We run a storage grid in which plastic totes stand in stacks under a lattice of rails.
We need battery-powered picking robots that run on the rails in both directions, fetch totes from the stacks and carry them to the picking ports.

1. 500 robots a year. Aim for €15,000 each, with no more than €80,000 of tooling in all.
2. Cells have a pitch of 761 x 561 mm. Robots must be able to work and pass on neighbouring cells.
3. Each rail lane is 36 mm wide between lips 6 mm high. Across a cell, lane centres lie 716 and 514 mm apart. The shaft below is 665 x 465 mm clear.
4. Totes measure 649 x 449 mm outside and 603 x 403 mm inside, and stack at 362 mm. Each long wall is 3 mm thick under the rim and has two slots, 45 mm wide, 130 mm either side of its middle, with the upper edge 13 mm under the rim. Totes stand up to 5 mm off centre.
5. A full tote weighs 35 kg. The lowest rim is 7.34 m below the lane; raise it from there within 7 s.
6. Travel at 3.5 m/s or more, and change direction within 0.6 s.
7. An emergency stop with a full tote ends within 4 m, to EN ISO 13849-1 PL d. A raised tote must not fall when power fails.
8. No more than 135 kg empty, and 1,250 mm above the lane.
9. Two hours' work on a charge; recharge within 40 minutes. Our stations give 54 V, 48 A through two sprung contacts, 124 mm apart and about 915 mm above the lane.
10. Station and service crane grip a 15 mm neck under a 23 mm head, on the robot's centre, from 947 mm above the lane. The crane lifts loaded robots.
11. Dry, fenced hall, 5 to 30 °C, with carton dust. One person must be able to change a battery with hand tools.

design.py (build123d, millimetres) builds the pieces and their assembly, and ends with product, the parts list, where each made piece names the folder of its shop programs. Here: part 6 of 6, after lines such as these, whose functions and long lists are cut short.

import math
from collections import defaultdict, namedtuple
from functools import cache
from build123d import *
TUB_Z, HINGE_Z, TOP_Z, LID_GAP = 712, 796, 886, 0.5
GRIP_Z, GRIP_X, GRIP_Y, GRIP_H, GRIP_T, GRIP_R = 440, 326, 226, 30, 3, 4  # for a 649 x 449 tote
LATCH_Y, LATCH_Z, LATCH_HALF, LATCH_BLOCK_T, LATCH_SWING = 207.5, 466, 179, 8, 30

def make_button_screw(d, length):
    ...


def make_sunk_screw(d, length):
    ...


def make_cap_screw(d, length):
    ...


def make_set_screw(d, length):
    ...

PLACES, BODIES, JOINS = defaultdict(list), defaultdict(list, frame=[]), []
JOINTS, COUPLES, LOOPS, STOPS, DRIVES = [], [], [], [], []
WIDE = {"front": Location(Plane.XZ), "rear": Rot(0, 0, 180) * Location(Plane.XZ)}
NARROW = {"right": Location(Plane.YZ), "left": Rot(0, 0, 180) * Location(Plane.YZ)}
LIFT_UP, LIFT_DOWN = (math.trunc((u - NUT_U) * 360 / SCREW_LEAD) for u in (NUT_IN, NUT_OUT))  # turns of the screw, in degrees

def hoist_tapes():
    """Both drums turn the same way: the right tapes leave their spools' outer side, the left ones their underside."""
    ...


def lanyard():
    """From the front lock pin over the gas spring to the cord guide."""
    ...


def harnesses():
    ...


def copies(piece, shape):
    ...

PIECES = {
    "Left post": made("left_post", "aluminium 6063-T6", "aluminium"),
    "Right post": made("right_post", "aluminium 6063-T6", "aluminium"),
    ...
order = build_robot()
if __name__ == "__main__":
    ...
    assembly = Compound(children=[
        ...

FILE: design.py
        *copies("Button screw M3x12", make_button_screw(3, 12)),  # Button screw M3x12
        *copies("Button screw M4x8", make_button_screw(4, 8)),  # Button screw M4x8
        *copies("Button screw M4x12", make_button_screw(4, 12)),  # Button screw M4x12
        *copies("Button screw M4x16", make_button_screw(4, 16)),  # Button screw M4x16
        *copies("Button screw M4x30", make_button_screw(4, 30)),  # Button screw M4x30
        *copies("Button screw M5x12", make_button_screw(5, 12)),  # Button screw M5x12
        *copies("Button screw M5x16", make_button_screw(5, 16)),  # Button screw M5x16
        *copies("Button screw M6x16", make_button_screw(6, 16)),  # Button screw M6x16
        *copies("Button screw M6x20", make_button_screw(6, 20)),  # Button screw M6x20
        *copies("Button screw M8x16", make_button_screw(8, 16)),  # Button screw M8x16
        *copies("Button screw M8x20", make_button_screw(8, 20)),  # Button screw M8x20
        *copies("Cap screw M3x10", make_cap_screw(3, 10)),  # Cap screw M3x10
        *copies("Cap screw M3x12", make_cap_screw(3, 12)),  # Cap screw M3x12
        *copies("Cap screw M3x16", make_cap_screw(3, 16)),  # Cap screw M3x16
        *copies("Cap screw M6x40", make_cap_screw(6, 40)),  # Cap screw M6x40
        *copies("Cap screw M8x55", make_cap_screw(8, 55)),  # Cap screw M8x55
        *copies("Cap screw M8x80", make_cap_screw(8, 80)),  # Cap screw M8x80
        *copies("Set screw M3x5", make_set_screw(3, 5)),  # Set screw M3x5
        *copies("Set screw M4x5", make_set_screw(4, 5)),  # Set screw M4x5
        *copies("Set screw M6x10", make_set_screw(6, 10)),  # Set screw M6x10
        *copies("Sunk screw M3x16", make_sunk_screw(3, 16)),  # Sunk screw M3x16
        *copies("Sunk screw M4x10", make_sunk_screw(4, 10)),  # Sunk screw M4x10
        *copies("Sunk screw M4x12", make_sunk_screw(4, 12)),  # Sunk screw M4x12
        *copies("Sunk screw M4x16", make_sunk_screw(4, 16)),  # Sunk screw M4x16
        *copies("Sunk screw M5x16", make_sunk_screw(5, 16)),  # Sunk screw M5x16
        *copies("Sunk screw M6x16", make_sunk_screw(6, 16)),  # Sunk screw M6x16
        *copies("Sunk screw M6x25", make_sunk_screw(6, 25)),  # Sunk screw M6x25
        *copies("Sunk screw M6x30", make_sunk_screw(6, 30)),  # Sunk screw M6x30
    ])

    lifts, latches = [f"{side} lift" for side in NARROW], ("front latch", "rear latch")
    x_wheels, y_wheels = ([f"{side} wheel {k}" for side in sides for k in (1, 2)] for sides in (WIDE, NARROW))
    product = {
        "name": "Grid warehouse picking robot",
        "yearly": 500,
        "pieces": PIECES,
        "bodies": BODIES,
        "joins": JOINS,
        "joints": JOINTS,
        "stops": STOPS,
        "loops": LOOPS,
        "couples": COUPLES,
        "drives": DRIVES,
        "tools": [{"on": "Gripper tray-1", "at": [0, 0, GRIP_Z], "payload_kg": 35}],
        "carries": [{"on": [f"Tote hook-{k + 1}" for k in range(8)], "newtons": 345}],
        "rolls": {"along": [1, 0, 0], "wheels": [*([name, f"Tyre-{k + 1}"] for k, name in enumerate(x_wheels)), ["front measuring wheel", "Measuring tread-1"]]},
        "digs": [name for body in ("gripper", *latches) for name in BODIES[body]],
        # Rails. BAT: 48 V from two 13 Ah packs, each by a 15 A fuse and then its own pole of the isolator; 10 A on average, 33 A for two seconds.
        # CHARGE: 54 V 48 A from a station's brushes on the docking plate's two pads. Each pack takes 24 A by its own pair of 200 C silicone wires,
        #   power board J11 or J12, an ideal diode and a 30 A fuse, on its own side of the isolator: 33 minutes for 2.6 hours of work.
        # +48V: BAT through the contactor, by the bus harnesses to both drive boards.
        # LOGIC: BAT by a 2 A fuse to the drive boards' converters, so that modules and sensors go on counting through a stop.
        # +24V: 4 A converter on the power board, for lid (LID, fused 1 A), fan, stop chain, brakes and gripper; one more on each
        #   drive board for its modules. FIELD: that rail behind a 2 A fuse, for sensors.
        # +5V: 0.5 A on each drive board for Hall sensors and encoders.
        # TAPE, RETURN: 24 V from power board J9, fused 2 A, through both slip rings and the two front tapes (6 ohm in all) to the gripper board.
        #   The controller's and the gripper's modems talk over the same pair.
        # Wheel motors (4.7 A, peak 10 A), Hall sensors, rail lasers and measuring wheels: 10 A modules, J2 to J5, wheel harnesses.
        # Lift motors (5.5 A, peak 16 A), their brakes, encoders and end switches: 20 A modules, J6, lift harnesses.
        # Hoist motor (13 A over its cycle, peak 30 A): 30 A module of the right board, J7; its brake, encoder and top switch: J8.
        # Braking resistor (20 A peak): 30 A module of the left board, J7.
        # Slack switches: two in series on J8 of each board; any one that opens stops the hoist paying out.
        # Latch motors (0.25 A, held to 0.6 A), their encoders and the tote sensor: gripper board J2 to J4.
        # Stop chain: two loops, each through the stop button, a beacon relay and a watchdog relay, to the safety relay on power board J10.
        #   RUN falls at once: the modules brake under power, 3.3 m and 1.7 s from 4 m/s with a full tote.
        #   BRAKES, which holds the hoist's and the lifts' spring brakes open, is STO through a relay that falls 0.4 s after RUN.
        #   SAFE and STO fall after 2 s: the contactor opens, the torque is off, and each wheel motor is shorted through 3 x 1 ohm.
        #   Only a pulse from the start button or the site resets it, through the break contacts of the contactor and of the relay on STO.
        # Fan and contactor: power board J6. Buttons, lamp, beacon, mode switch, aerials: controller J2 to J6.
        "cables": [*hoist_tapes(), lanyard()],
        "harnesses": harnesses(),
        "order": order,
        "show": [
            {"move": dict.fromkeys(lifts, LIFT_UP), "seconds": 0.5},
            {"move": {"roll": 761}, "seconds": 1.3},
            {"move": dict.fromkeys(lifts, 0), "seconds": 0.4},
            {"move": {"hoist": 480, **dict.fromkeys(latches, LATCH_SWING)}, "seconds": 1},
            {"move": dict.fromkeys(latches, 0), "seconds": 0.3},
            {"move": {"hoist": 0}, "seconds": 1},
            {"move": dict.fromkeys(lifts, LIFT_UP), "seconds": 0.5},
            {"move": dict.fromkeys(y_wheels, 400), "seconds": 0.7},
            {"move": {"roll": 0}, "seconds": 1.3},
        ],
        "spec": {"size": [754, 554, 1079], "grams": 120000, "volts": 48, "loads": [{"on": "Lifting pin-1", "newtons": 1520, "way": [0, 0, 1], "at": [0, 0, TOP_Z + 89]}]},
    }
